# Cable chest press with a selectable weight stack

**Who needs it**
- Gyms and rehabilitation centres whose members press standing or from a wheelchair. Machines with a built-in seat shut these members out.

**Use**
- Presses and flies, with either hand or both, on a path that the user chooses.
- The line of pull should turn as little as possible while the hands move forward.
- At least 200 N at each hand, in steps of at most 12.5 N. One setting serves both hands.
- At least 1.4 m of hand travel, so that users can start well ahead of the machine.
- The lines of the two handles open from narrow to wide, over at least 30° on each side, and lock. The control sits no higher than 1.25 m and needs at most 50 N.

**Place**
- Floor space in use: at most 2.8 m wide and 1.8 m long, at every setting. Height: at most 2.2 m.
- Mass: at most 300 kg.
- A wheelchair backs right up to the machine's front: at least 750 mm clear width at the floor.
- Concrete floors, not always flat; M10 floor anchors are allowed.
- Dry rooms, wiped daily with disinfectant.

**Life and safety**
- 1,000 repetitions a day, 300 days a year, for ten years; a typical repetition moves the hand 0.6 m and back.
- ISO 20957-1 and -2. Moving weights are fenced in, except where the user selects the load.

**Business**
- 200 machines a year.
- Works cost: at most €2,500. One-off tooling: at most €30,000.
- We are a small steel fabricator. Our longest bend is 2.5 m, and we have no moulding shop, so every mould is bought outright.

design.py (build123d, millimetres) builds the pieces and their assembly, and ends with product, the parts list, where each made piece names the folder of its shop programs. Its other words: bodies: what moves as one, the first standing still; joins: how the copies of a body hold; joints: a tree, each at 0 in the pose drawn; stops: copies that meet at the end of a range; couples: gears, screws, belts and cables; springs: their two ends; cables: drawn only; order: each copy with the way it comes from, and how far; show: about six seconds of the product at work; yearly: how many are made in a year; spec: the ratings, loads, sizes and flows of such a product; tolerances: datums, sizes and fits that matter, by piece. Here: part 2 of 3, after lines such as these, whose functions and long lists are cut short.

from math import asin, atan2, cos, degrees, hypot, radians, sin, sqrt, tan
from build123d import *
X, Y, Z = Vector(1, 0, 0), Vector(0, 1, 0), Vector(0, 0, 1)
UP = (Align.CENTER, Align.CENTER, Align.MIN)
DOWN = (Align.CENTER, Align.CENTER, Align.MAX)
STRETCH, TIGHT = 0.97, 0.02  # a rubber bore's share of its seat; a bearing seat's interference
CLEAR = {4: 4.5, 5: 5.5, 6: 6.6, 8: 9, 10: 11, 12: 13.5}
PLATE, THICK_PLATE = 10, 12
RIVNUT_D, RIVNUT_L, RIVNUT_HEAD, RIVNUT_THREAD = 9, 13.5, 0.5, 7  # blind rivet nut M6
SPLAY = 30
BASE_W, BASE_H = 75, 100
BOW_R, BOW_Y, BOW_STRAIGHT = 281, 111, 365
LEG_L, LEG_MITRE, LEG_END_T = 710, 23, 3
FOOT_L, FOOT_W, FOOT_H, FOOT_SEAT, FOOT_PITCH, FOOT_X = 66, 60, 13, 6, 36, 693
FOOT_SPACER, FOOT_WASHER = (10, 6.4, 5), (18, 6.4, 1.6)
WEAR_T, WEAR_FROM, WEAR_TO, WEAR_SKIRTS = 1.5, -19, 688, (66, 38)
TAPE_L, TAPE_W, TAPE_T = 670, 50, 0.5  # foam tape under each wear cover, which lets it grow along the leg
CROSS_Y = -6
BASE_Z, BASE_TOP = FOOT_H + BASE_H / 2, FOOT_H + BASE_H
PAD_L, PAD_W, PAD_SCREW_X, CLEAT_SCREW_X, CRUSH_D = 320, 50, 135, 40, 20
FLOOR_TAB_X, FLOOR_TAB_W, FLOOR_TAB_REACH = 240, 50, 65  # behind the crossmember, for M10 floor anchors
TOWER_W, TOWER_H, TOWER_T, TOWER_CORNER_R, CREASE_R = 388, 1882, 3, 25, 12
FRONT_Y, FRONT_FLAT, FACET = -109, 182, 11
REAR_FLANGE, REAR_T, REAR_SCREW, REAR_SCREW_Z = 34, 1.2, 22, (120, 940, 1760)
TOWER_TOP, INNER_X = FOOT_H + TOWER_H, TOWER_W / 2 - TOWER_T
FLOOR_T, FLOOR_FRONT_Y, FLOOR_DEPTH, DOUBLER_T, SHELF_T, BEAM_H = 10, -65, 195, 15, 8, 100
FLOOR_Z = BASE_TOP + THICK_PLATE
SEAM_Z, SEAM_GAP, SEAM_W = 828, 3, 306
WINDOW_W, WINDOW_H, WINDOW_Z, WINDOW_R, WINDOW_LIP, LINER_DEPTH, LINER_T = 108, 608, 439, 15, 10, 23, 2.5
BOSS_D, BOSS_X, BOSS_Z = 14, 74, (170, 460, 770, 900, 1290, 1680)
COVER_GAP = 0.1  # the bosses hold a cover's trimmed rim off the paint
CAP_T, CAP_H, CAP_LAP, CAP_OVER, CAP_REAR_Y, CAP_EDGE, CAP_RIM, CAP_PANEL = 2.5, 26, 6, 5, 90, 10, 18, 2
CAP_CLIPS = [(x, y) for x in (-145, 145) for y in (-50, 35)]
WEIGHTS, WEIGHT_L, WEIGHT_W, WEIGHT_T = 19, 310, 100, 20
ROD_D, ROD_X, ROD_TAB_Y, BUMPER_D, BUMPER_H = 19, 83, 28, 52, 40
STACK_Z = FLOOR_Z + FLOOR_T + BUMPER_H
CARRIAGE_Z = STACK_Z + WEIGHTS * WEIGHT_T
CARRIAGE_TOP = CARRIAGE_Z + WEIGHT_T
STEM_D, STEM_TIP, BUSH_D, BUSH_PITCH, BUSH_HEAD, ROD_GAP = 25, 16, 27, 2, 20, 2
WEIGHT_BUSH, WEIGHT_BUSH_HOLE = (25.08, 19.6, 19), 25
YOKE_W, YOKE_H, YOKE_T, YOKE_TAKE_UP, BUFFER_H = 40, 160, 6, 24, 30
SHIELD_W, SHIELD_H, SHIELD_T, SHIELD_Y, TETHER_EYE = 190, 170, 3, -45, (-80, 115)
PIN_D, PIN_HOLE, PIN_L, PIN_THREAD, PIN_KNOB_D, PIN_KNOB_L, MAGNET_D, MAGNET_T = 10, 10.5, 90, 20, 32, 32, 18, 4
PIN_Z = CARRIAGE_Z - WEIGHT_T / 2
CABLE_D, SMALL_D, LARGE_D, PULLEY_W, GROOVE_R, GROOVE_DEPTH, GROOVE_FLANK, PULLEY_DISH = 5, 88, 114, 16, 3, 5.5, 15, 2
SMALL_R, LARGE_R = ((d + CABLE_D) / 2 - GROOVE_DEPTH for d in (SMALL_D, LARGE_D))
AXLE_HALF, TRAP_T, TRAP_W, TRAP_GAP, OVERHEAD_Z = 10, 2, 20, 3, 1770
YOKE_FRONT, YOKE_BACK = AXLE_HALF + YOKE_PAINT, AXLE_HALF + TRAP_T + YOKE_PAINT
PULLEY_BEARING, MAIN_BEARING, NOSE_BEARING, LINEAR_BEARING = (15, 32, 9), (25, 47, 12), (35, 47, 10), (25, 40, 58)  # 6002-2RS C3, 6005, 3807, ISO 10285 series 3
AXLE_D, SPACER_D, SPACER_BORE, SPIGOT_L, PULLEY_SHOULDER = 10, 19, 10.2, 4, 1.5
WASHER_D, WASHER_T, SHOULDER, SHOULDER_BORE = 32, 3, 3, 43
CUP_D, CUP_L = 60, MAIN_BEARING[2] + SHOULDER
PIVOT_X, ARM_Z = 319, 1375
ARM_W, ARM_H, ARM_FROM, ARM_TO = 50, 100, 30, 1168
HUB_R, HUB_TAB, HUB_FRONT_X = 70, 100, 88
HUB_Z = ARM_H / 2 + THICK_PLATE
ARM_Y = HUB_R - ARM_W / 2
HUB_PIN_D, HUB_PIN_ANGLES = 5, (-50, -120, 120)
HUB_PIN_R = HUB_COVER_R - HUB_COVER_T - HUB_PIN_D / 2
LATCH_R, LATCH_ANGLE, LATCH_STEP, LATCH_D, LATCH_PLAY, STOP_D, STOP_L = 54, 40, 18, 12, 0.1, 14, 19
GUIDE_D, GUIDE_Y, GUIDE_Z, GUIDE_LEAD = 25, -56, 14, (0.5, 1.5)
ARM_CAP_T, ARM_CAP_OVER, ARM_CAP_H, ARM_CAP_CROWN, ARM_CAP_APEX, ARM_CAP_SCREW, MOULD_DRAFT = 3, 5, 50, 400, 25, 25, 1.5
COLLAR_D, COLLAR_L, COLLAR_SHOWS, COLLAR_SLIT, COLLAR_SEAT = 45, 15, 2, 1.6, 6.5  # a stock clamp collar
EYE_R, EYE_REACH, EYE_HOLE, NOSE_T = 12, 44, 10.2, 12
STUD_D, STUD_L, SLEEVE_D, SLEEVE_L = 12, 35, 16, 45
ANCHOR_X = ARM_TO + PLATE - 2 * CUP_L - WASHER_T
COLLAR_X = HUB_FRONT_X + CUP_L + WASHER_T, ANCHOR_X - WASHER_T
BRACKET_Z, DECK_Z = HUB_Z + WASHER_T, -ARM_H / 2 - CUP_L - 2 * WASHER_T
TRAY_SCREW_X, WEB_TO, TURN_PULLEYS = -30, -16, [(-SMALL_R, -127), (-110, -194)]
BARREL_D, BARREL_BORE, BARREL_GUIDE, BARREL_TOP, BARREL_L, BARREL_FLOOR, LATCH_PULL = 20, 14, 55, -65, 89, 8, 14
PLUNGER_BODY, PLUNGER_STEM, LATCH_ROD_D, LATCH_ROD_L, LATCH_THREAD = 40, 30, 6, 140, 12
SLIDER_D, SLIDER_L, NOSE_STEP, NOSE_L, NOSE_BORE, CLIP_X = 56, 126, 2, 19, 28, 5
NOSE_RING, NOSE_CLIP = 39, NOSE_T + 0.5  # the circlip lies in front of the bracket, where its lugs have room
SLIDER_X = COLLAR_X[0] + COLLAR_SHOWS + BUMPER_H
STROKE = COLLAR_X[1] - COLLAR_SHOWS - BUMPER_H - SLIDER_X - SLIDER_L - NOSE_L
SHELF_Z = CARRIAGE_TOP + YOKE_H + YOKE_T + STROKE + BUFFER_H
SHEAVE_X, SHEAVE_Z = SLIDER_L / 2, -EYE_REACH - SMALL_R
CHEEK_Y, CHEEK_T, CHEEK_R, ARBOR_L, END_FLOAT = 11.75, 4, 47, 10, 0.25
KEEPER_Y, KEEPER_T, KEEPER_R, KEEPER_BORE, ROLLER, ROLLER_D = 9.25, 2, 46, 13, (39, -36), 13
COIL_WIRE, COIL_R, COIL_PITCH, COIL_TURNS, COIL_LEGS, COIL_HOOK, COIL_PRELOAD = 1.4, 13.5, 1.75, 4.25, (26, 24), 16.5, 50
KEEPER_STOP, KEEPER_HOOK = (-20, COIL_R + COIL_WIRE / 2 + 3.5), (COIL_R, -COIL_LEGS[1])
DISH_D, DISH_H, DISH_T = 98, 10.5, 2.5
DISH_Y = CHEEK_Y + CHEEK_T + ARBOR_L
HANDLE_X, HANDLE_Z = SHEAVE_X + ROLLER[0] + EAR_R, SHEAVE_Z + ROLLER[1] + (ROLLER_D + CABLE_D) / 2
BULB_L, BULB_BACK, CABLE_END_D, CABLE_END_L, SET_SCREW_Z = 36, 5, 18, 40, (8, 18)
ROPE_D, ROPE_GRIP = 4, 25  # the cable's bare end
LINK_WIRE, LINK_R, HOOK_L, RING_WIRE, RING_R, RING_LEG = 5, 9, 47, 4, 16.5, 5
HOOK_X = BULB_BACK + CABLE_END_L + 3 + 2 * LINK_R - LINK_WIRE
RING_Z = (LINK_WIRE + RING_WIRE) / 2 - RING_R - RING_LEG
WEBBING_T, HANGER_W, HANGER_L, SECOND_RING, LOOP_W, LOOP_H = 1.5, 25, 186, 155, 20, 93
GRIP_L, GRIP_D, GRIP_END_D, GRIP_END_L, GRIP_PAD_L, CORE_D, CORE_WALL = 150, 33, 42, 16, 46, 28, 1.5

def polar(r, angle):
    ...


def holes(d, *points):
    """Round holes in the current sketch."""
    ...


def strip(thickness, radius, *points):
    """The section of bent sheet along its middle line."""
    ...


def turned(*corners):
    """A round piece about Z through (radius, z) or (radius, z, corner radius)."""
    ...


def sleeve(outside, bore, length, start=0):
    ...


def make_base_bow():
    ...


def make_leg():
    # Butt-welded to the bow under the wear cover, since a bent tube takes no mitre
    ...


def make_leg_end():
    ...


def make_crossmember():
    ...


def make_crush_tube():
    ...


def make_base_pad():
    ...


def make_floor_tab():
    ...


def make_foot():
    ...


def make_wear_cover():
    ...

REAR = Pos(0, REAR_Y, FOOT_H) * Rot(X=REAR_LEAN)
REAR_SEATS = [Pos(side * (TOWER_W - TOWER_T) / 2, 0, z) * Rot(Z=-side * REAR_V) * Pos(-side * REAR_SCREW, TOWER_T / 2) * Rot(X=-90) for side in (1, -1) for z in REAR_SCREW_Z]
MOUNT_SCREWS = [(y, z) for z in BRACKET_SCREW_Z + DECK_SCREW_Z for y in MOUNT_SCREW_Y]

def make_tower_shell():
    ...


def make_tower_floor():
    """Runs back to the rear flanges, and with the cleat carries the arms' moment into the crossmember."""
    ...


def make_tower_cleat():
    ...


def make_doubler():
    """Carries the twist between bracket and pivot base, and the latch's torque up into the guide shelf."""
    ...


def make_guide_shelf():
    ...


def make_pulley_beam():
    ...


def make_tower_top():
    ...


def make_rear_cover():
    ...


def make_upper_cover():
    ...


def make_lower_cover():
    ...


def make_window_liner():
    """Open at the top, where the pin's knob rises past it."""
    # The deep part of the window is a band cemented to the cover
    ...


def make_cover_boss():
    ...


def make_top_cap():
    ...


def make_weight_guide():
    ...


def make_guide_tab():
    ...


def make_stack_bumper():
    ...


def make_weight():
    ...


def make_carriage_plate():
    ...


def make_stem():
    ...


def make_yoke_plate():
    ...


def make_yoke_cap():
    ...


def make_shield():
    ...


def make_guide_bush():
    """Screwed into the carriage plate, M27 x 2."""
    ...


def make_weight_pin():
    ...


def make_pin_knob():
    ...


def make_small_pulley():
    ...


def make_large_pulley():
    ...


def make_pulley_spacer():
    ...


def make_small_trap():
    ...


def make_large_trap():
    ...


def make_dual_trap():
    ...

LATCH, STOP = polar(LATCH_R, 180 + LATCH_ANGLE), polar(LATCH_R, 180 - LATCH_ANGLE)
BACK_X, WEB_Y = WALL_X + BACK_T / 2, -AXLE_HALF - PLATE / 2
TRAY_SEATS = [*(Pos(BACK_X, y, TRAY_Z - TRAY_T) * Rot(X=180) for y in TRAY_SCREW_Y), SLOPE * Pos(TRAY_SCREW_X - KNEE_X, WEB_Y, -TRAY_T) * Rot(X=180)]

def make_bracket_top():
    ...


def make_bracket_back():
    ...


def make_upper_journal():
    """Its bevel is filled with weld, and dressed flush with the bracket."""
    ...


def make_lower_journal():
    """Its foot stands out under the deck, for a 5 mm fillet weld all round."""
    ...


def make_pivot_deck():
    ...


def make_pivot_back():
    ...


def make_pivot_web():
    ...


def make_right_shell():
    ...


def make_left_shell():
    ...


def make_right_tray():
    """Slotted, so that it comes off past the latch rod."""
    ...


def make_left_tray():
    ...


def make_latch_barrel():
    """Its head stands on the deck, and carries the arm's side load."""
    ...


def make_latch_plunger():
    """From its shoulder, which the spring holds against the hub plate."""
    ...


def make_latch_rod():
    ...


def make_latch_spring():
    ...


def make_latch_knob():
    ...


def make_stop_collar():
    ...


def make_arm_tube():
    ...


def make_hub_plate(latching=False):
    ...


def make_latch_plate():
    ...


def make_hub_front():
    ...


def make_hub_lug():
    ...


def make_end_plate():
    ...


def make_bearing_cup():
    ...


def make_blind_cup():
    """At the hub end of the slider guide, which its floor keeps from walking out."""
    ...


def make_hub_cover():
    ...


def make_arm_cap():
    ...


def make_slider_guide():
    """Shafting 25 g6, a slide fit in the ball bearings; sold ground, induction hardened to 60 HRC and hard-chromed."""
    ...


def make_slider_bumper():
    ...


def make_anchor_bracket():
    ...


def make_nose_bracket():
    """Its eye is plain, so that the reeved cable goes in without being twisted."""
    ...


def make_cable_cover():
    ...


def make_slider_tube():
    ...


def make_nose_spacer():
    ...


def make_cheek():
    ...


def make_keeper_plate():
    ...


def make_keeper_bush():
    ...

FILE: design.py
def make_pulley_axle():
    r, z, depth = (AXLE_D - 0.04) / 2, DISH_Y, 12
    with BuildPart() as axle:
        add(turned((0, -z), (r - 0.5, -z), (r, 0.5 - z), (r, z - 0.5), (r - 0.5, z), (0, z)))
        with Locations((0, 0, z), (0, 0, -z)):
            Hole(2, depth)
    return axle.part

def make_spring_arbor():
    return sleeve(22, 10.2, ARBOR_L - END_FLOAT)


def make_roller():
    return sleeve(ROLLER_D, 8.2, 2 * KEEPER_Y - 1, 0.5 - KEEPER_Y)


def make_roller_axle():
    return sleeve(8, 4, 2 * KEEPER_Y, -KEEPER_Y)


def make_right_spring():
    """Its straight leg bears on the stop screw's head; its hook reaches through the cheek and the keeper plate."""
    with BuildPart() as spring:
        with BuildLine() as path:
            coil = add(Rot(Z=90) * Helix(COIL_PITCH, COIL_PITCH * COIL_TURNS, COIL_R, lefthand=True, mode=Mode.PRIVATE)).edge()
            first = Line(coil @ 0 - COIL_LEGS[0] * X, coil @ 0)
            corner = coil @ 1 - COIL_LEGS[1] * Y
            FilletPolyline(coil @ 1, corner, corner - COIL_HOOK * Z, radius=2 * COIL_WIRE)
        with BuildSketch(Plane(first @ 0, z_dir=X)):
            Circle(COIL_WIRE / 2)
        sweep(path=path.wire())
    return spring.part


def make_left_spring():
    return mirror(make_right_spring(), about=Plane.XZ)


def dish_body(inset):
    r, top, rim = DISH_D / 2 - inset, DISH_T - inset, DISH_T - DISH_H
    return turned((0, rim), (r, rim), (r - (top - rim) * tan(radians(MOULD_DRAFT)), top, 4 - inset), (0, top))


def make_slider_cover():
    with BuildPart() as cover:
        add(dish_body(0))
        add(dish_body(DISH_T), mode=Mode.SUBTRACT)
        Hole(CLEAR[4] / 2)
    return cover.part


# ---- Handle

def make_cable_stop():
    r, bore = CABLE_END_D * STRETCH / 2, CABLE_D / 2
    return turned((bore, 0), (15, 0), (18, 8, 12), (12, BULB_L, 1.5), (r, BULB_L), (r, BULB_BACK), (bore, BULB_BACK))


def make_cable_end():
    with BuildPart() as end:
        add(sleeve(CABLE_END_D, CABLE_D, CABLE_END_L))
        with Locations((0, 0, CABLE_END_L)):
            Hole(4, 13)
        with Locations([Pos(Z=z) * Rot(X=90) for z in SET_SCREW_Z]):
            Hole(3)
    return end.part


def make_hanger_strap():
    """Its ends are folded back and stitched: the upper round one ring, the lower round the grip's strap and the second ring."""
    r, flare = (RING_WIRE + WEBBING_T) / 2, LOOP_W / 2 + 7
    tail, neck = WEBBING_T + 0.1 - r, 20 - HANGER_L
    with BuildPart() as strap:
        with BuildSketch(Plane.YZ):
            with BuildLine():
                FilletPolyline((tail, -50), (tail, -12), (r, -3), (r, 0), radius=3)
                CenterArc((0, 0), r, 0, 180)
                FilletPolyline((-r, 0), (-r, neck), (-flare, -HANGER_L), (flare, -HANGER_L), (r, neck), (r, 3 - SECOND_RING), (tail, 12 - SECOND_RING), (tail, 50 - SECOND_RING), radius=3)
            trace(line_width=WEBBING_T)
        extrude(amount=HANGER_W / 2, both=True)
    return strap.part


def make_grip_strap():
    """A sewn loop through the grip, from the grip's axis."""
    x, low = GRIP_L / 2 + 2 * WEBBING_T, sqrt((CORE_D / 2 - CORE_WALL) ** 2 - (LOOP_W / 2) ** 2) - WEBBING_T / 2
    half = [(x, low), (x, GRIP_END_D / 2 + 2), (HANGER_W / 2 + 2, LOOP_H)]
    with BuildPart() as strap:
        with BuildSketch(Plane.XZ):
            add(strip(WEBBING_T, 2 * WEBBING_T, (-LOOP_W, low), *half, *[(-x, z) for x, z in half[:0:-1]], (-x, low - WEBBING_T - 0.1), (LOOP_W, low - WEBBING_T - 0.1)))
        extrude(amount=LOOP_W / 2, both=True)
    return strap.part


def make_grip_core():
    return sleeve(CORE_D, CORE_D - 2 * CORE_WALL, GRIP_L, -GRIP_L / 2)


def grip_body():
    z, end, r, pad = GRIP_L / 2, GRIP_END_D / 2, GRIP_D / 2, GRIP_PAD_L / 2
    half = [(0, z), (end, z, 3), (end, z - GRIP_END_L + 3, 2), (r, z - GRIP_END_L), (r + 1.5, pad + 1), (r + 2.5, pad)]
    with BuildPart() as body:
        add(turned(*half, *[(x, -y, *radius) for x, y, *radius in half[::-1]]))
        with PolarLocations(r + 3, 4):
            Box(3, 4, GRIP_PAD_L + 2, mode=Mode.SUBTRACT)
    return body.part


def make_grip():
    with BuildPart() as grip:
        add(grip_body())
        Hole(CORE_D * STRETCH / 2)
    return grip.part


# ---- Bought parts

def screw(d, length, head_d, head_h, key, shape="cap"):
    with BuildPart() as part:
        if shape == "hex":
            with BuildSketch():
                RegularPolygon(key / 2, 6, major_radius=False)
            extrude(amount=head_h)
        else:
            add(turned((0, 0), (head_d / 2, 0), (head_d / 2, head_h, 0.9 * head_h if shape == "button" else 0.1 * d), (0, head_h)))
            with BuildSketch(Plane.XY.offset(head_h)):
                RegularPolygon(key / 2, 6, major_radius=False)
            extrude(amount=-head_h / 2, mode=Mode.SUBTRACT)
        Cylinder(d / 2, length, align=DOWN)
    return part.part


def cap_screw(d, length):
    return screw(d, length, {4: 7, 6: 10, 8: 13, 10: 16, 12: 18}[d], d, {4: 3, 6: 5, 8: 6, 10: 8, 12: 10}[d])


def button_screw(d, length):
    return screw(d, length, {4: 7.6, 5: 9.5, 6: 10.5}[d], 0.55 * d, {4: 2.5, 5: 3, 6: 4}[d], "button")


def set_screw(d, length):
    return turned((0, 0), (d / 2, 0), (d / 2, 0.6 - length), (d / 2 - 0.6, -length), (0, -length))


def nut(d, key, height):
    with BuildPart() as part:
        with BuildSketch():
            RegularPolygon(key / 2, 6, major_radius=False)
            holes(d, (0, 0))
        extrude(amount=height)
    return part.part


def bearing_rings(sizes, parting):
    bore, outside, width = sizes
    return sleeve(parting, bore, width), sleeve(outside, parting + 0.2, width)


def circlip(groove, rim, lugs, thickness):
    """groove, rim and lugs: the diameters that it sits in, that its ring reaches, and that its lugs reach."""
    with BuildPart() as clip:
        with BuildSketch():
            Circle(max(groove, rim) / 2)
            holes(min(groove, rim), (0, 0))
            with PolarLocations(lugs / 2 + (2.5 if lugs < groove else -2.5), 2, -14, 56):
                Circle(2.5)
            Rectangle(groove, 5, align=(Align.MIN, Align.CENTER), mode=Mode.SUBTRACT)
        extrude(amount=thickness)
    return clip.part


COLLAR_SCREW = Rot(Z=-33) * Pos((COLLAR_D + GUIDE_D) / 4, COLLAR_SEAT, COLLAR_L / 2) * Rot(X=-90)


def make_collar():
    with BuildPart() as collar:
        add(sleeve(COLLAR_D, GUIDE_D, COLLAR_L))
        with Locations(COLLAR_SCREW):
            Hole(3, COLLAR_D / 2)
            Cylinder(5.25, COLLAR_D / 2, align=UP, mode=Mode.SUBTRACT)
            Cylinder(CLEAR[6] / 2, COLLAR_SEAT, align=DOWN, mode=Mode.SUBTRACT)
            with Locations((0, 0, -COLLAR_SEAT)):
                Box(COLLAR_L, 2 * COLLAR_L, COLLAR_SLIT, mode=Mode.SUBTRACT)
    return collar.part


def stud(d, length, body_d, body_l):
    return turned((0, -length), (d / 2, -length), (d / 2, 0), (body_d / 2, 0), (body_d / 2, body_l), (0, body_l))


def wire_loop(d, radius, *points):
    with BuildPart() as loop:
        with BuildLine() as path:
            FilletPolyline(*points, radius=radius, close=True)
        with BuildSketch(Plane(path.wire() @ 0, z_dir=path.wire() % 0)):
            Circle(d / 2)
        sweep(path=path.wire())
    return loop.part

def make_rivet_nut():
    # Drawn without the collar that is upset behind the wall
    r, plain = RIVNUT_D / 2, RIVNUT_THREAD - RIVNUT_L
    return turned((3.5, RIVNUT_HEAD), (r + 0.5, RIVNUT_HEAD), (r + 0.5, 0), (r, 0), (r, -RIVNUT_L), (3, -RIVNUT_L), (3, plain), (3.5, plain))


def make_eye_bolt():
    with BuildPart() as bolt:
        add(stud(8, 10, 16, 3))
        with Locations(Pos(Z=3 + LINK_R) * Rot(X=90)):
            Torus(LINK_R, LINK_WIRE / 2)
    return bolt.part


def make_snap_hook():
    with BuildPart() as hook:
        add(wire_loop(LINK_WIRE, LINK_R - 0.1, (0, -LINK_R), (HOOK_L, -LINK_R), (HOOK_L, LINK_R), (0, LINK_R)))
        with Locations((HOOK_L / 2, LINK_R)):
            Box(HOOK_L - 2 * LINK_R, LINK_R, LINK_R, mode=Mode.SUBTRACT)
    return hook.part


def make_d_ring():
    top = RING_R + RING_LEG
    return wire_loop(RING_WIRE, (3.5, 3.5, RING_R - 0.1, RING_R - 0.1), (-RING_R, 0, 0), (RING_R, 0, 0), (RING_R, 0, top), (-RING_R, 0, top))


def make_cap_clip():
    top = CAP_H - CAP_LAP - CAP_T - CAP_PANEL
    return turned((0, -12), (2, -12), (3.55, -8), (3.55, 0), (7, 0), (7, 2), (4, 2), (4, top - 2), (10, top - 2), (10, top), (0, top))


# ---- Places

def at(x, y, z, way=Z, across=None):
    """A place whose Z axis points that way."""
    return Plane((x, y, z), x_dir=across or (Y if abs(Vector(way).X) > 0.9 else X), z_dir=way).location


def both(*places, flat=False):
    """Places on the right, then their mirror images on the left, for a piece that is symmetric about its XZ plane (flat: XY)."""
    def over(v):
        return Vector(-v.X, v.Y, v.Z)
    return [*places, *(Plane(over(p.origin), over(p.x_dir), over(p.z_dir) * (-1 if flat else 1)).location for p in map(Plane, places))]


def each(frames, *places):
    return [frame * place for frame in frames for place in places]


LEG = Pos(0, BOW_Y, BASE_Z) * Rot(Z=SPLAY) * Pos(BOW_R, -BOW_STRAIGHT) * Rot(Z=-90)
FEET = [*both(LEG * at(FOOT_X, 0, -BASE_H / 2, -Z)), at(0, BOW_Y + BOW_R, FOOT_H, -Z)]
FOOT_HOLES = each(FEET, Pos(-FOOT_PITCH / 2, 0), Pos(FOOT_PITCH / 2, 0))
MOUNT = Pos(PIVOT_X, 0, ARM_Z)
ARM = MOUNT * Rot(Z=SPLAY - 90)
GUIDE = ARM * Pos(0, GUIDE_Y, GUIDE_Z)
MOUNTS, ARMS, GUIDES = both(MOUNT), both(ARM), both(GUIDE)
SLIDERS = each(GUIDES, Pos(SLIDER_X, 0))
SHEAVES = each(SLIDERS, Pos(SHEAVE_X, 0, SHEAVE_Z))
HANDLES = each(SLIDERS, Pos(HANDLE_X, 0, HANDLE_Z))
RINGS = each(HANDLES, Pos(HOOK_X + HOOK_L, 0, RING_Z))

GRIPS = each(RINGS, Pos(Z=WEBBING_T - HANGER_L - LOOP_H))
SMALL_AXLES = both(ARM * at(SMALL_R, 0, 0, -Y, Z - X), *(MOUNT * at(x, 0, z, Y, trap) for (x, z), trap in zip(TURN_PULLEYS, (2 * X - Z, -Z))))
LARGE_AXLES = [*both(at(2 * LARGE_R, 0, OVERHEAD_Z, Y)), at(0, 0, CARRIAGE_TOP + YOKE_H / 2, Y)]
SLIDER_AXLES = each(SHEAVES, at(0, 0, 0, -Y))
AXLES = SMALL_AXLES + SLIDER_AXLES + LARGE_AXLES
CUPS = both(ARM * at(0, 0, HUB_Z - CUP_L), ARM * at(0, 0, -ARM_H / 2, -Z), GUIDE * at(ARM_TO + PLATE, 0, 0, -X))
BLIND_CUPS = each(GUIDES, at(HUB_FRONT_X, 0, 0, X))
ANCHORS = each(GUIDES, at(ANCHOR_X, 0, 0, X, -Z))
NOSES = each(SLIDERS, at(SLIDER_L + NOSE_STEP, 0, 0, X, Z))
COLLARS = each(GUIDES, at(COLLAR_X[0], 0, 0, X, -Z), at(COLLAR_X[1], 0, 0, -X, -Z))
ARM_CAPS = both(ARM * at(ARM_TO, 0, 0, X))
LATCHES = both(MOUNT * Pos(*LATCH))
PLUNGER_END = -HUB_Z - PLUNGER_BODY - PLUNGER_STEM
BOSSES = [at(side * BOSS_X, FRONT_Y, z, -Y, side * X) for z in BOSS_Z for side in (1, -1)]
RODS = [Pos(side * ROD_X, 0) for side in (1, -1)]
STACK = [Pos(Z=STACK_Z + (k + 0.5) * WEIGHT_T) for k in range(WEIGHTS)]
PIN = at(0, -WEIGHT_W / 2, PIN_Z, -Y)
FACES = Rot(X=0), Rot(X=180)

if __name__ == "__main__":
    wheel_inner, wheel_outer = bearing_rings(PULLEY_BEARING, 20.4)
    main_inner, main_outer = bearing_rings(MAIN_BEARING, 32)
    nose_inner, nose_outer = bearing_rings(NOSE_BEARING, NOSE_RING)

    def copies(piece, places):
        return [place * piece for place in places]

    assembly = Compound(children=[
        Pos(0, BOW_Y, BASE_Z) * make_base_bow(),  # Base bow-1
        *copies(make_leg(), both(LEG)),  # Leg
        *copies(make_leg_end(), both(LEG * Pos(LEG_L, 0) * Rot(Y=90 - LEG_MITRE))),  # Leg end
        Pos(0, CROSS_Y, BASE_Z) * make_crossmember(),  # Crossmember-1
        *copies(make_crush_tube(), both(at(CLEAT_SCREW_X, CROSS_Y, BASE_Z, Y))),  # Crush tube
        Pos(0, CROSS_Y, BASE_TOP) * make_base_pad(),  # Base pad-1
        *copies(make_floor_tab(), [Pos(side * FLOOR_TAB_X, CROSS_Y, FOOT_H) for side in (1, -1)]),  # Floor tab
        *copies(make_foot(), FEET),  # Foot
        *copies(make_rivet_nut(), FOOT_HOLES + each([REAR], *REAR_SEATS)),  # Rivet nut
        *copies(sleeve(*FOOT_SPACER, RIVNUT_HEAD), FOOT_HOLES),  # Foot spacer
        *copies(sleeve(*FOOT_WASHER, RIVNUT_HEAD + FOOT_SPACER[2]), FOOT_HOLES),  # Foot washer
        *copies(button_screw(6, 20), each(FOOT_HOLES, Pos(Z=RIVNUT_HEAD + FOOT_SPACER[2] + FOOT_WASHER[2]))),  # Foot screw
        *copies(Box(TAPE_L, TAPE_W, TAPE_T, align=UP), both(LEG * Pos(WEAR_TO / 2, 0, BASE_H / 2))),  # Wear tape
        *copies(make_wear_cover(), both(LEG * Pos(Z=BASE_H / 2))),  # Wear cover
        Pos() * make_tower_shell(),  # Tower shell-1
        Pos(Z=FLOOR_Z) * make_tower_floor(),  # Tower floor-1
        at(0, CROSS_Y - BASE_W / 2, FLOOR_Z, -Y) * make_tower_cleat(),  # Tower cleat-1
        *copies(make_doubler(), both(at(INNER_X - DOUBLER_T / 2, 0, ARM_Z, X), flat=True)),  # Doubler
        Pos(Z=SHELF_Z) * make_guide_shelf(),  # Guide shelf-1
        at(0, -AXLE_HALF, OVERHEAD_Z, -Y) * make_pulley_beam(),  # Pulley beam-1
        Pos(Z=TOWER_TOP) * make_tower_top(),  # Tower top-1
        *copies(sleeve(24, 13, 2.5), both(Pos(PAD_SCREW_X, CROSS_Y, FLOOR_Z + FLOOR_T), at(CLEAT_SCREW_X, CROSS_Y + BASE_W / 2, BASE_Z, Y))),  # Tower washer
        *copies(cap_screw(12, 25), both(Pos(PAD_SCREW_X, CROSS_Y, FLOOR_Z + FLOOR_T + 2.5))),  # Floor screw
        *copies(cap_screw(12, 90), both(at(CLEAT_SCREW_X, CROSS_Y + BASE_W / 2 + 2.5, BASE_Z, Y))),  # Cleat screw
        REAR * make_rear_cover(),  # Rear cover-1
        *copies(button_screw(6, 16), each(each([REAR], *REAR_SEATS), Pos(Z=RIVNUT_HEAD + REAR_T))),  # Rear screw
        at(0, FRONT_Y - COVER_GAP, SEAM_Z + SEAM_GAP / 2, -Y) * make_upper_cover(),  # Upper cover-1
        at(0, FRONT_Y - COVER_GAP, SEAM_Z - SEAM_GAP / 2, -Y, -X) * make_lower_cover(),  # Lower cover-1
        at(0, FRONT_Y, WINDOW_Z, -Y) * make_window_liner(),  # Window liner-1
        *copies(make_cover_boss(), BOSSES),  # Cover boss
        *copies(screw(4.2, 13, 8, 3.5, 3, "button"), each(BOSSES, at(0, 0, -TOWER_T, -Z))),  # Cover screw
        Pos(Z=TOWER_TOP - CAP_LAP) * make_top_cap(),  # Top cap-1
        *copies(make_cap_clip(), [Pos(x, y, TOWER_TOP) for x, y in CAP_CLIPS]),  # Cap clip
        *copies(make_weight_guide(), each(RODS, Pos(Z=BASE_TOP + ROD_GAP))),  # Weight guide
        *copies(make_guide_tab(), each(RODS, Pos(Z=SHELF_Z + SHELF_T))),  # Guide tab
        *copies(cap_screw(8, 12), each(RODS, *(Pos(0, y, SHELF_Z + SHELF_T + TOWER_T) for y in (0, ROD_TAB_Y)))),  # Guide screw
        *copies(make_stack_bumper(), each(RODS, Pos(Z=FLOOR_Z + FLOOR_T))),  # Stack bumper
        *copies(make_weight(), STACK),  # Weight
        *copies(sleeve(*WEIGHT_BUSH, -WEIGHT_BUSH[2] / 2), each(STACK, *RODS)),  # Weight bush
        Pos(Z=CARRIAGE_Z + WEIGHT_T / 2) * make_carriage_plate(),  # Carriage plate-1
        Pos(Z=CARRIAGE_TOP) * make_stem(),  # Stem-1
        *copies(make_yoke_plate(), each(LARGE_AXLES[2:], Pos(Z=YOKE_BACK), at(0, 0, -YOKE_FRONT, -Z))),  # Yoke plate
        Pos(0, TRAP_T / 2, CARRIAGE_TOP + YOKE_H) * make_yoke_cap(),  # Yoke cap-1
        at(0, SHIELD_Y, CARRIAGE_TOP, -Y) * make_shield(),  # Shield-1
        *copies(make_guide_bush(), each(RODS, Pos(Z=CARRIAGE_TOP))),  # Guide bush
        at(0, 0, SHELF_Z, -Z) * stud(8, 23, 40, BUFFER_H),  # Carriage buffer-1
        PIN * make_weight_pin(),  # Weight pin-1
        PIN * sleeve(MAGNET_D, PIN_D, MAGNET_T),  # Pin magnet-1
        PIN * Pos(Z=MAGNET_T) * make_pin_knob(),  # Pin knob-1
        *copies(make_small_pulley(), SMALL_AXLES + SLIDER_AXLES),  # Small pulley
        *copies(make_large_pulley(), LARGE_AXLES),  # Large pulley
        *copies(wheel_inner, each(AXLES, Pos(Z=-PULLEY_BEARING[2] / 2))),  # Pulley bearing inner
        *copies(wheel_outer, each(AXLES, Pos(Z=-PULLEY_BEARING[2] / 2))),  # Pulley bearing outer
        *copies(make_pulley_spacer(), each(SMALL_AXLES + LARGE_AXLES, *FACES)),  # Pulley spacer
        *copies(make_small_trap(), each(SMALL_AXLES, Pos(Z=AXLE_HALF))),  # Small trap
        *copies(make_dual_trap(), each(LARGE_AXLES, Pos(Z=AXLE_HALF))),  # Dual trap
        *copies(make_large_trap(), both(at(2 * LARGE_R, AXLE_HALF + TRAP_T, OVERHEAD_Z, Y, Z))),  # Large trap
        *copies(screw(10, 35, 16, 6.4, 16, "hex"), each(SMALL_AXLES, Pos(Z=AXLE_HALF + TRAP_T)) + each(LARGE_AXLES[:2], Pos(Z=AXLE_HALF + 2 * TRAP_T))),  # Pulley bolt
        *copies(sleeve(20, 10.5, 2), each(LARGE_AXLES[2:], Pos(Z=YOKE_BACK + YOKE_T), at(0, 0, -YOKE_FRONT - YOKE_T, -Z))),  # Yoke washer
        LARGE_AXLES[2] * Pos(Z=YOKE_BACK + YOKE_T + 2) * cap_screw(10, 55),  # Yoke bolt-1
        LARGE_AXLES[2] * at(0, 0, -YOKE_FRONT - YOKE_T - 2, -Z) * nut(10, 16, 11.4),  # Yoke nut-1
        *copies(make_bracket_top(), both(MOUNT * Pos(Z=BRACKET_Z + PLATE / 2), flat=True)),  # Bracket top
        *copies(make_bracket_back(), both(MOUNT * at(BACK_X, 0, 0, X), flat=True)),  # Bracket back
        *copies(make_upper_journal(), each(MOUNTS, Pos(Z=BRACKET_Z + PLATE))),  # Upper journal
        *copies(make_pivot_deck(), both(MOUNT * Pos(Z=DECK_Z - PLATE / 2), flat=True)),  # Pivot deck
        *copies(make_pivot_back(), both(MOUNT * at(BACK_X, 0, 0, X), flat=True)),  # Pivot back
        *copies(make_pivot_web(), both(MOUNT * at(0, WEB_Y, 0, -Y), flat=True)),  # Pivot web
        *copies(make_lower_journal(), each(MOUNTS, Pos(Z=DECK_Z - PLATE))),  # Lower journal
        MOUNTS[0] * make_right_shell(),  # Right shell-1
        MOUNTS[1] * make_left_shell(),  # Left shell-1
        MOUNTS[0] * make_right_tray(),  # Right tray-1
        MOUNTS[1] * make_left_tray(),  # Left tray-1
        *copies(button_screw(5, 10), both(*each([MOUNT], *TRAY_SEATS))),  # Tray screw
        *copies(cap_screw(10, 30), both(*(at(INNER_X - DOUBLER_T, y, ARM_Z + z, -X) for y, z in MOUNT_SCREWS))),  # Mount screw
        *copies(make_latch_barrel(), each(LATCHES, Pos(Z=BARREL_TOP))),  # Latch barrel
        *copies(make_latch_plunger(), each(LATCHES, Pos(Z=-HUB_Z))),  # Latch plunger
        *copies(make_latch_spring(), each(LATCHES, Pos(Z=PLUNGER_END - LATCH_PULL))),  # Latch spring
        *copies(make_latch_rod(), each(LATCHES, Pos(Z=PLUNGER_END + LATCH_THREAD))),  # Latch rod
        *copies(make_latch_knob(), each(LATCHES, at(0, 0, PLUNGER_END + 2 * LATCH_THREAD - LATCH_ROD_L, -Z))),  # Latch knob
        *copies(make_stop_collar(), both(MOUNT * Pos(*STOP, DECK_Z))),  # Stop collar
        *copies(cap_screw(8, 30), both(MOUNT * Pos(*STOP, DECK_Z + STOP_L))),  # Stop screw
        *copies(make_arm_tube(), both(ARM * Pos(0, ARM_Y), flat=True)),  # Arm tube
        *copies(make_hub_plate(), both(ARM * Pos(Z=HUB_Z - THICK_PLATE / 2), flat=True)),  # Hub plate
        *copies(make_latch_plate(), both(ARM * Pos(Z=THICK_PLATE / 2 - HUB_Z), flat=True)),  # Latch plate
        *copies(make_hub_front(), both(ARM * at(HUB_FRONT_X + PLATE / 2, 0, 0, X), flat=True)),  # Hub front
        *copies(make_hub_lug(), both(ARM * at(ARM_FROM - 4, AXLE_HALF, 0, Y))),  # Hub lug
        *copies(make_end_plate(), both(ARM * at(ARM_TO + PLATE / 2, 0, 0, X), flat=True)),  # End plate
        *copies(make_bearing_cup(), CUPS),  # Bearing cup
        *copies(make_blind_cup(), BLIND_CUPS),  # Blind cup
        *copies(main_inner, each(CUPS + BLIND_CUPS, Pos(Z=SHOULDER)) + ANCHORS),  # Main bearing inner
        *copies(main_outer, each(CUPS + BLIND_CUPS, Pos(Z=SHOULDER)) + ANCHORS),  # Main bearing outer
        *copies(sleeve(WASHER_D, GUIDE_D + 0.4, WASHER_T), each(MOUNTS, Pos(Z=DECK_Z), Pos(Z=DECK_Z + WASHER_T), Pos(Z=HUB_Z))),  # Pivot washer
        *copies(sleeve(WASHER_D, GUIDE_D + 0.4, WASHER_T), each(GUIDES, *(at(x, 0, 0, X) for x in (HUB_FRONT_X + CUP_L, COLLAR_X[1], ANCHOR_X + CUP_L - SHOULDER, ANCHOR_X + CUP_L)))),  # Guide washer
        *copies(sleeve(HUB_PIN_D, 3, 2 * THICK_PLATE), both(*(ARM * at(*polar(HUB_PIN_R, a), way * HUB_Z, -way * Z) for way in (1, -1) for a in HUB_PIN_ANGLES))),  # Hub pin
        *copies(make_hub_cover(), both(ARM, flat=True)),  # Hub cover
        *copies(make_arm_cap(), ARM_CAPS),  # Arm cap

        *copies(sleeve(6, 5, 8, -8), each(ARM_CAPS, *(at(0, y, PLATE, -Z) for y in (-ARM_CAP_SCREW, ARM_CAP_SCREW)))),  # Cap insert
        *copies(button_screw(5, 20), each(ARM_CAPS, *(at(0, y, 0, -Z) for y in (-ARM_CAP_SCREW, ARM_CAP_SCREW)))),  # Cap screw
        *copies(make_slider_guide(), each(BLIND_CUPS, Pos(Z=SHOULDER))),  # Slider guide
        *copies(make_collar(), COLLARS),  # Collar
        *copies(cap_screw(6, 16), each(COLLARS, COLLAR_SCREW)),  # Collar screw
        *copies(make_slider_bumper(), each(COLLARS, Pos(Z=COLLAR_SHOWS))),  # Slider bumper
        *copies(make_anchor_bracket(), ANCHORS),  # Anchor bracket
        *copies(make_nose_bracket(), NOSES),  # Nose bracket
        *copies(stud(10, 21, STUD_D, STUD_L), each(ANCHORS, at(EYE_REACH, 0, 0, -Z))),  # Anchor stud
        *copies(make_cable_cover(), each(ANCHORS, at(EYE_REACH, 0, 0, -Z))),  # Cable cover
        *copies(nut(10, 16, 5), each(ANCHORS, Pos(EYE_REACH, 0, CUP_L) * Rot(Z=90))),  # Stud nut
        *copies(stud(10, 25, STUD_D, STUD_L), each(NOSES, at(EYE_REACH, 0, 0, -Z))),  # Nose stud
        *copies(nut(10, 16, 11.4), each(NOSES, Pos(EYE_REACH, 0, NOSE_T) * Rot(Z=90))),  # Nose nut
        *copies(make_slider_tube(), each(SLIDERS, at(0, 0, 0, X))),  # Slider tube
        *copies(sleeve(LINEAR_BEARING[1], GUIDE_D + 0.06, LINEAR_BEARING[2]), each(SLIDERS, *(at(CLIP_X + k * LINEAR_BEARING[2], 0, 0, X) for k in (0, 1)))),  # Linear bearing
        *copies(circlip(42.5, 35, 30.9, 1.75), each(SLIDERS, at(CLIP_X, 0, 0, -X))),  # Bore circlip

        *copies(nose_inner, NOSES),  # Nose bearing inner
        *copies(nose_outer, NOSES),  # Nose bearing outer
        *copies(make_nose_spacer(), NOSES),  # Nose spacer
        *copies(circlip(33, 40, 44.2, 1.5), each(NOSES, Pos(Z=NOSE_CLIP))),  # Nose circlip
        *copies(make_cheek(), each(SLIDER_AXLES, *(Pos(Z=side * (CHEEK_Y + CHEEK_T / 2)) for side in (1, -1)))),  # Cheek
        *copies(make_keeper_plate(), each(SLIDER_AXLES, *(Pos(Z=side * (KEEPER_Y + KEEPER_T / 2)) for side in (1, -1)))),  # Keeper plate
        *copies(make_keeper_bush(), each(SLIDER_AXLES, *FACES)),  # Keeper bush
        *copies(make_pulley_axle(), SLIDER_AXLES),  # Pulley axle
        *copies(make_spring_arbor(), each(each(SLIDER_AXLES, *FACES), Pos(Z=DISH_Y - ARBOR_L))),  # Spring arbor
        *copies(make_right_spring(), each(SLIDER_AXLES, Pos(Z=CHEEK_Y + CHEEK_T + COIL_PITCH / 2))),  # Right spring
        *copies(make_left_spring(), each(SLIDER_AXLES, FACES[1] * Pos(Z=CHEEK_Y + CHEEK_T + COIL_PITCH / 2))),  # Left spring
        *copies(cap_screw(4, 8), each(each(each(SLIDER_AXLES, Pos(*KEEPER_STOP)), *FACES), Pos(Z=CHEEK_Y + CHEEK_T))),  # Keeper stop
        *copies(make_roller(), each(SLIDER_AXLES, Pos(*ROLLER))),  # Roller
        *copies(make_roller_axle(), each(SLIDER_AXLES, Pos(*ROLLER))),  # Roller axle
        *copies(button_screw(4, 10), each(each(each(SLIDER_AXLES, Pos(*ROLLER)), *FACES), Pos(Z=KEEPER_Y + KEEPER_T))),  # Roller screw
        *copies(make_slider_cover(), each(each(SLIDER_AXLES, *FACES), Pos(Z=DISH_Y))),  # Slider cover
        *copies(button_screw(4, 12), each(each(SLIDER_AXLES, *FACES), Pos(Z=DISH_Y + DISH_T))),  # Axle screw
        *copies(make_cable_stop(), each(HANDLES, at(0, 0, 0, X))),  # Cable stop
        *copies(make_cable_end(), each(HANDLES, at(BULB_BACK, 0, 0, X))),  # Cable end
        *copies(set_screw(6, 6), each(HANDLES, *(at(BULB_BACK + x, 0, side * (ROPE_D / 2 - 0.3 + 6), side * Z) for x in SET_SCREW_Z for side in (1, -1)))),  # Cable screw
        *copies(make_eye_bolt(), each(HANDLES, at(BULB_BACK + CABLE_END_L, 0, 0, X, Z))),  # Eye bolt
        *copies(make_snap_hook(), each(HANDLES, Pos(HOOK_X, 0))),  # Snap hook
        *copies(Cylinder(LINK_WIRE / 2 + 0.5, HOOK_L - 2 * LINK_R), each(HANDLES, at(HOOK_X + HOOK_L / 2, LINK_R, 0, X))),  # Hook gate
        *copies(make_d_ring(), [ring * place for ring, side in zip(RINGS, (-1, 1)) for place in (Pos(), Pos(Z=-SECOND_RING) * Rot(X=side * 40))]),  # Handle ring
        *copies(make_hanger_strap(), RINGS),  # Hanger strap
        *copies(make_grip_strap(), GRIPS),  # Grip strap
        *copies(make_grip_core(), each(GRIPS, at(0, 0, 0, X))),  # Grip core
        *copies(make_grip(), each(GRIPS, at(0, 0, 0, X))),  # Grip
    ])


# ---- The product

FRAME_PAINT, STEEL = "#c4c7cb paint", "mild steel S235"
MADE = {
    (STEEL, FRAME_PAINT): "Base bow, Leg, Leg end, Crossmember, Crush tube, Base pad, Floor tab, Tower shell, Tower floor, Tower cleat, Doubler, Guide shelf, Pulley beam, Tower top, Rear cover, "
                          "Bracket top, Bracket back, Upper journal, Pivot deck, Pivot back, Pivot web, Lower journal, Right shell, Left shell, Right tray, Left tray, Latch barrel, "
                          "Arm tube, Hub plate, Latch plate, Hub front, Hub lug, End plate, Bearing cup, Blind cup, Slider tube, Cheek",
    (STEEL, "black paint"): "Weight, Carriage plate, Stem, Yoke plate, Yoke cap, Shield",
    (STEEL, "zinc steel"): "Guide tab, Small trap, Large trap, Dual trap, Keeper plate",
    ("free-cutting steel 11SMnPb30", "zinc steel"): "Stop collar, Nose spacer, Pulley axle, Spring arbor, Roller axle, Cable end",
    ("free-cutting steel 11SMnPb30", "blackened steel"): "Pulley spacer",
    ("steel C45", "chrome"): "Weight guide",
    ("alloy steel 42CrMo4", "zinc steel"): "Weight pin, Latch plunger, Latch rod",
    ("hardened shaft steel", "chrome"): "Slider guide",
    ("spring steel", "steel"): "Latch spring, Right spring, Left spring",
    ("aluminium 6061-T6", "aluminium"): "Small pulley, Large pulley, Anchor bracket, Nose bracket, Grip core",
    ("ABS", "#4a4e55 plastic"): "Wear cover, Upper cover, Lower cover, Window liner, Cover boss, Top cap, Hub cover, Arm cap, Slider cover",
    ("acetal (POM)", "black plastic"): "Guide bush, Keeper bush, Roller",
    ("ABS", "black plastic"): "Pin knob, Latch knob",
    ("rubber", "black rubber"): "Foot, Stack bumper, Slider bumper, Cable cover, Cable stop, Grip",
    ("fabric", "black fabric"): "Hanger strap, Grip strap",
}
BOUGHT = {
    "Foot screw": "ISO7380 M6x20", "Tower washer": "ISO7089 M12", "Floor screw": "ISO4762 M12x25", "Cleat screw": "ISO4762 M12x90", "Rear screw": "ISO7380 M6x16",
    "Cover screw": "TAPPING 4.2x13", "Guide screw": "ISO4762 M8x12", "Pulley bolt": "ISO4017 M10x35", "Yoke washer": "ISO7089 M10", "Yoke bolt": "ISO4762 M10x55",
    "Yoke nut": "ISO7040 M10", "Tray screw": "ISO7380 M5x10", "Mount screw": "ISO4762 M10x30", "Stop screw": "ISO4762 M8x30", "Cap insert": "INSERT M5x8",
    "Cap screw": "ISO7380 M5x20", "Collar screw": "ISO4762 M6x16", "Stud nut": "ISO4035 M10", "Nose nut": "ISO7040 M10", "Keeper stop": "ISO4762 M4x8", "Roller screw": "ISO7380 M4x10",
    "Axle screw": "ISO7380 M4x12", "Cable screw": "ISO4026 M6x6", "Pulley bearing inner": "BEARING 6002", "Pulley bearing outer": "BEARING 6002",
    "Main bearing inner": "BEARING 6005", "Main bearing outer": "BEARING 6005",
}


def unit(name, material="steel", finish="zinc steel", **more):
    return {"bought": name, "material": material, "finish": finish, **more}


def thread(d, pitch, start, end, male=True, x=0):
    return {"male": male, "d": d, "pitch": pitch, "from": [x, 0, start], "to": [x, 0, end]}


PIECES = {name: {"folder": name.lower().replace(" ", "_"), "material": material, "finish": finish} for (material, finish), names in MADE.items() for name in names.split(", ")}
PIECES |= {name: {"bought": standard} for name, standard in BOUGHT.items()}
PIECES |= {
    "Rivet nut": unit("blind rivet nut M6, thin head", threads=[thread(6, 1, RIVNUT_THREAD - RIVNUT_L, -RIVNUT_L, False)]),
    "Foot spacer": unit("spacer tube 10 x 6.4 x 5"),
    "Foot washer": unit("large washer ISO 7093 M6"),
    "Wear tape": unit("double-sided acrylic foam tape 50 x 0.5", "foam", "grey foam"),
    "Cap clip": unit("push-in fir-tree fastener with adhesive base, for a 7 mm hole", "PA6", "black plastic"),
    "Carriage buffer": unit("rubber buffer 40 x 30 with M8 x 23 stud", "rubber", "black rubber", threads=[thread(8, 1.25, 0, -23)]),
    "Weight bush": unit("push-in weight stack bush for a 19 mm rod and a 25 mm hole", "PA6", "black plastic"),
    "Pin magnet": unit("ring magnet 18 x 10 x 4", "neodymium", "nickel"),
    "Pivot washer": unit("nylon washer 25 x 32 x 3", "PA6", "white plastic"),
    "Guide washer": unit("nylon washer 25 x 32 x 3", "PA6", "white plastic"),
    "Hub pin": unit("spring pin ISO 8752 5 x 24"),
    "Collar": unit("one-piece clamp collar 25 x 45 x 15, for an M6 screw", finish="blackened steel",
                   threads=[{"male": False, "d": 6, "pitch": 1, "from": (COLLAR_SCREW * Pos(Z=-COLLAR_SEAT - COLLAR_SLIT / 2)).position, "to": (COLLAR_SCREW * Pos(Z=-20)).position}]),
    "Anchor stud": unit("swage stud M10 for 5 mm coated rope", threads=[thread(10, 1.5, 0, -21)]),
    "Nose stud": unit("swage stud M10, long, for 5 mm coated rope", threads=[thread(10, 1.5, 0, -25)]),
    "Linear bearing": unit("self-aligning linear ball bearing 25 x 40 x 58, sealed, high capacity (TK25UU, C 3800 N)", finish="steel", grams=100),
    "Bore circlip": unit("circlip DIN 472 40", "spring steel", "blackened steel", flexible=True),
    "Nose circlip": unit("circlip DIN 471 35", "spring steel", "blackened steel", flexible=True),
    "Nose bearing inner": unit("double-row angular contact ball bearing 3807-2RS", finish="steel"),
    "Nose bearing outer": unit("double-row angular contact ball bearing 3807-2RS", finish="steel"),
    "Eye bolt": unit("eye screw M8 x 10, eye 13 x 5", threads=[thread(8, 1.25, 0, -10)]),
    "Snap hook": unit("snap hook 5 x 50"),
    "Hook gate": unit("snap hook 5 x 50"),
    "Handle ring": unit("welded D-ring 29 x 4"),
}
for name in ("Hub cover", "Right spring", "Left spring"):
    PIECES[name]["flexible"] = True
PIECES["Guide bush"]["threads"] = [thread(BUSH_D, BUSH_PITCH, -2 * BUSH_PITCH, 1 - WEIGHT_T)]
PIECES["Carriage plate"]["threads"] = [thread(BUSH_D, BUSH_PITCH, WEIGHT_T / 2, -WEIGHT_T / 2, False, x) for x in (-ROD_X, ROD_X)]
PIECES["Weight pin"]["threads"] = [thread(8, 1.25, MAGNET_T + 4, MAGNET_T + PIN_THREAD)]
PIECES["Pin knob"]["threads"] = [thread(8, 1.25, 0, PIN_THREAD + 1, False)]
PIECES["Latch rod"]["threads"] = [thread(6, 1, 0, -LATCH_THREAD - 2), thread(6, 1, -LATCH_ROD_L, LATCH_THREAD + 2 - LATCH_ROD_L)]
PIECES["Latch plunger"]["threads"] = [thread(6, 1, -PLUNGER_BODY - PLUNGER_STEM, LATCH_THREAD + 2 - PLUNGER_BODY - PLUNGER_STEM, False)]
PIECES["Latch knob"]["threads"] = [thread(6, 1, 0, LATCH_THREAD + 2, False)]


def of(k, pieces):
    """The names of the k-th set of copies, counted from 0; "2 Cheek" has two to a set."""
    sets = [piece.split(" ", 1) if piece[0].isdigit() else (1, piece) for piece in pieces.split(", ")]
    return [f"{name}-{k * int(count) + i + 1}" for count, name in sets for i in range(int(count))]


def join(how, k, *pairs):
    """Joins within the k-th set: each copy before the colon to each after it."""
    return [[a, b, how] for pair in pairs for a in of(k, pair.split(": ")[0]) for b in of(k, pair.split(": ")[1])]


def spot(frame, *point):
    return (frame * Pos(*point)).position


def way(frame, direction):
    return spot(frame, *direction) - frame.position


def put(names, direction=Z, travel=200):
    return {"put": names, "from": direction, "travel": travel}


def steer(names, *moves):
    return {"put": names, "path": list(moves)}


def build(name, first, *steps):
    return {"group": name, "steps": [{"put": first}, *steps]}


def hinge(name, on, moves, frame, axis, **more):
    return {"name": name, "type": "hinge", "on": on, "moves": moves, "at": frame.position, "axis": way(frame, axis), **more}


def slide(name, on, moves, frame, axis, span, **more):
    return {**hinge(name, on, moves, frame, axis, **more), "type": "slide", "range": span}


def wrap(body, frame, x, z, r, start, end):
    """A cable's points round a pulley in the frame's XZ plane, from one angle to the other."""
    turn, count = 1 if end > start else -1, int(abs(end - start) // 60) + 1
    angles = [radians(start + (end - start) * k / count) for k in range(count + 1)]
    return [[body, spot(frame, x + r * cos(a), 0, z + r * sin(a)), way(frame, (-turn * sin(a), 0, turn * cos(a)))] for a in angles]


def wheel(i):
    """The i-th pulley and its bearing's two rings."""
    return [f"Small pulley-{i + 1}" if i < 8 else f"Large pulley-{i - 7}", *of(i, "Pulley bearing outer, Pulley bearing inner")]


def spacers(i):
    """The two in the i-th pulley's bearing."""
    return of(i, "2 Pulley spacer") if i < 6 else of(i - 6, "2 Keeper bush") if i < 8 else of(i - 2, "2 Pulley spacer")


def ready_wheel(i):
    """The spacers are pressed into the bearing, and that by its outer ring into the i-th pulley, so that no press loads the balls."""
    axis = way(AXLES[i], Z)
    return build(f"wheel {i + 1}", wheel(i)[:1],
                 build(f"bearing {i + 1}", spacers(i)[1:], put(wheel(i)[1:], axis, 30), put(spacers(i)[:1], axis, 30)), put([f"@bearing {i + 1}"], axis, 30))


SIDES = "right", "left"
ROLL = [-226, 34]  # the slider swivels until a cover meets the arm
NOSE_SWING = 180 - degrees(asin((CHEEK_Y + CHEEK_T + 6) / EYE_REACH))
WHEEL_ON = ["right arm", "frame", "frame", "left arm", "frame", "frame", "right slider", "left slider", "frame", "frame", "take-up"]
TETHER = Pos(TETHER_EYE[0], SHIELD_Y, CARRIAGE_TOP + TETHER_EYE[1])
COIL_ENDS = spot(TETHER, 0, -12, -8), spot(PIN, -14, 20, 10)
COIL = at(*COIL_ENDS[0], COIL_ENDS[1] - COIL_ENDS[0], Y.cross(COIL_ENDS[1] - COIL_ENDS[0]))
TETHER_TURNS, TETHER_L = 28, (COIL_ENDS[1] - COIL_ENDS[0]).length
tether = [["carriage", spot(TETHER, 0, 4, 0), -Y],  # knotted behind the shield, coiled, and looped round the knob's neck
          *(["carriage", spot(COIL, *polar(5, 120 * k), TETHER_L * k / (3 * TETHER_TURNS)), way(COIL, (*polar(1, 120 * k + 90), 0.17))] for k in range(3 * TETHER_TURNS + 1)),
          *(["pin", spot(PIN, *polar(MAGNET_D / 2 + 1.5, angle), 10), way(PIN, (*polar(1, angle + 90), 0))] for angle in range(180, 541, 90))]

bodies = {"frame": ["Base bow-1"],
          # The pin goes into any weight, and lifts it with all above it; here it belongs to the top one
          "carriage": of(0, "Carriage plate, Stem, 2 Yoke plate, Yoke cap, Shield, 2 Guide bush") + of(WEIGHTS - 1, "Weight, 2 Weight bush"),
          "pin": of(0, "Weight pin, Pin magnet, Pin knob"),
          "take-up": [*of(0, "2 Yoke washer, Yoke bolt, Yoke nut"), "Dual trap-3", wheel(10)[2], *of(8, "2 Pulley spacer")]}
joins = [
    *join("weld", 0, "2 Leg, Crossmember: Base bow", "2 Crush tube, Base pad, 2 Floor tab: Crossmember", "Tower floor, Tower cleat, 2 Doubler, Guide shelf, Pulley beam, Tower top: Tower shell",  # MIG
          "Tower cleat: Tower floor", "Guide shelf: 2 Doubler", "Stem, 2 Yoke plate, Shield: Carriage plate", "Yoke cap: 2 Yoke plate"),
    *join("glue", 0, "Window liner, 6 Cover boss: Lower cover", "4 Cap clip: Top cap", "Pin magnet, Weight pin: Pin knob"),
    *[[boss, "Upper cover-1", "glue"] for boss in of(1, "6 Cover boss")],
    *join("press", 0, "4 Cap clip: Tower top"),  # they hold by their barbs, which are drawn as a plain shank
    *[[f"Rivet nut-{i + 1}", wall, "crimp"] for i, wall in enumerate(["Leg-1"] * 2 + ["Leg-2"] * 2 + ["Base bow-1"] * 2 + ["Tower shell-1"] * 6)],
    *(pair for k in range(WEIGHTS) for pair in join("press", k, "2 Weight bush: Weight")),
    *join("rests", 0, "Weight: 2 Stack bumper"),
    *[[f"Weight-{k + 1}", f"Weight-{k}", "rests"] for k in range(1, WEIGHTS - 1)],
    ["Carriage plate-1", f"Weight-{WEIGHTS}", "rests"],
    # A tighter seat would take up a bearing's play, so every outer ring is also bonded with retaining compound; only the press is listed
    *[[*wheel(i)[:2], "press"] for i in range(len(AXLES))],
    *[[spacer, wheel(i)[2], "press"] for i in range(len(AXLES)) for spacer in spacers(i)],
]
joints = [slide("lift", "frame", "carriage", Pos(Z=CARRIAGE_Z), Z, [0, STROKE]),
          slide("pin", "carriage", "pin", PIN, Z, [0, PIN_L + 5], comes_out=True, holds_by=["Pin magnet-1", f"Weight-{WEIGHTS}"]),
          slide("take-up", "carriage", "take-up", Pos(LARGE_AXLES[2].position), Z, [-YOKE_TAKE_UP / 2, YOKE_TAKE_UP / 2], holds_by=["Yoke washer-1", "Yoke plate-1"])]
stops = [{"joint": "lift", "at": 0, "between": [f"Weight-{WEIGHTS}", f"Weight-{WEIGHTS - 1}"]}, {"joint": "lift", "at": STROKE, "between": ["Yoke cap-1", "Carriage buffer-1"]}]
springs, cables, long_cable, reeving = [], [], [], []
order = [
    build("base", ["Base bow-1"], put(["Crossmember-1"], -Y), put(of(0, "2 Crush tube"), -Y), put(["Base pad-1"]), put(of(0, "2 Floor tab"), -Z),
          *(step for k, leg in enumerate(both(LEG)) for step in (put(of(k, "Leg"), way(leg, X)), put(of(k, "Leg end"), way(leg, X)))),
          *(put(of(0, part), -Z) for part in ("6 Rivet nut", "3 Foot", "6 Foot spacer", "6 Foot washer", "6 Foot screw")), put(of(0, "2 Wear tape")), put(of(0, "2 Wear cover"))),
    {"put": ["@base"]},
    build("tower", ["Tower shell-1"], put(of(0, "2 Doubler"), Z, 900), put(["Tower floor-1"], -Z), put(["Tower cleat-1"], -Z),
          put(["Guide shelf-1"], Z, 400), put(["Pulley beam-1"], Z, 250), put(["Tower top-1"]),
          *(put(of(2 + k, "3 Rivet nut"), way(REAR * REAR_SEATS[3 * k], Z), 40) for k in (0, 1))),
    put(["@tower"], Z, 300),
    steer(["Tower washer-1", "Tower washer-3"], 30 * Z, 500 * Y), steer(of(0, "2 Floor screw"), 30 * Z, 500 * Y),
    steer(["Tower washer-2", "Tower washer-4"], 120 * Y, 100 * Z, 500 * Y), steer(of(0, "2 Cleat screw"), 200 * Y, 100 * Z, 400 * Y),
    build("lower cover", ["Lower cover-1"], put(["Window liner-1"], Y, 50), put(of(0, "6 Cover boss"), Y, 50)), put(["@lower cover"], -Y),
    build("upper cover", ["Upper cover-1"], put(of(1, "6 Cover boss"), Y, 50)), put(["@upper cover"], -Y), put(of(0, "12 Cover screw"), Y, 600),
]
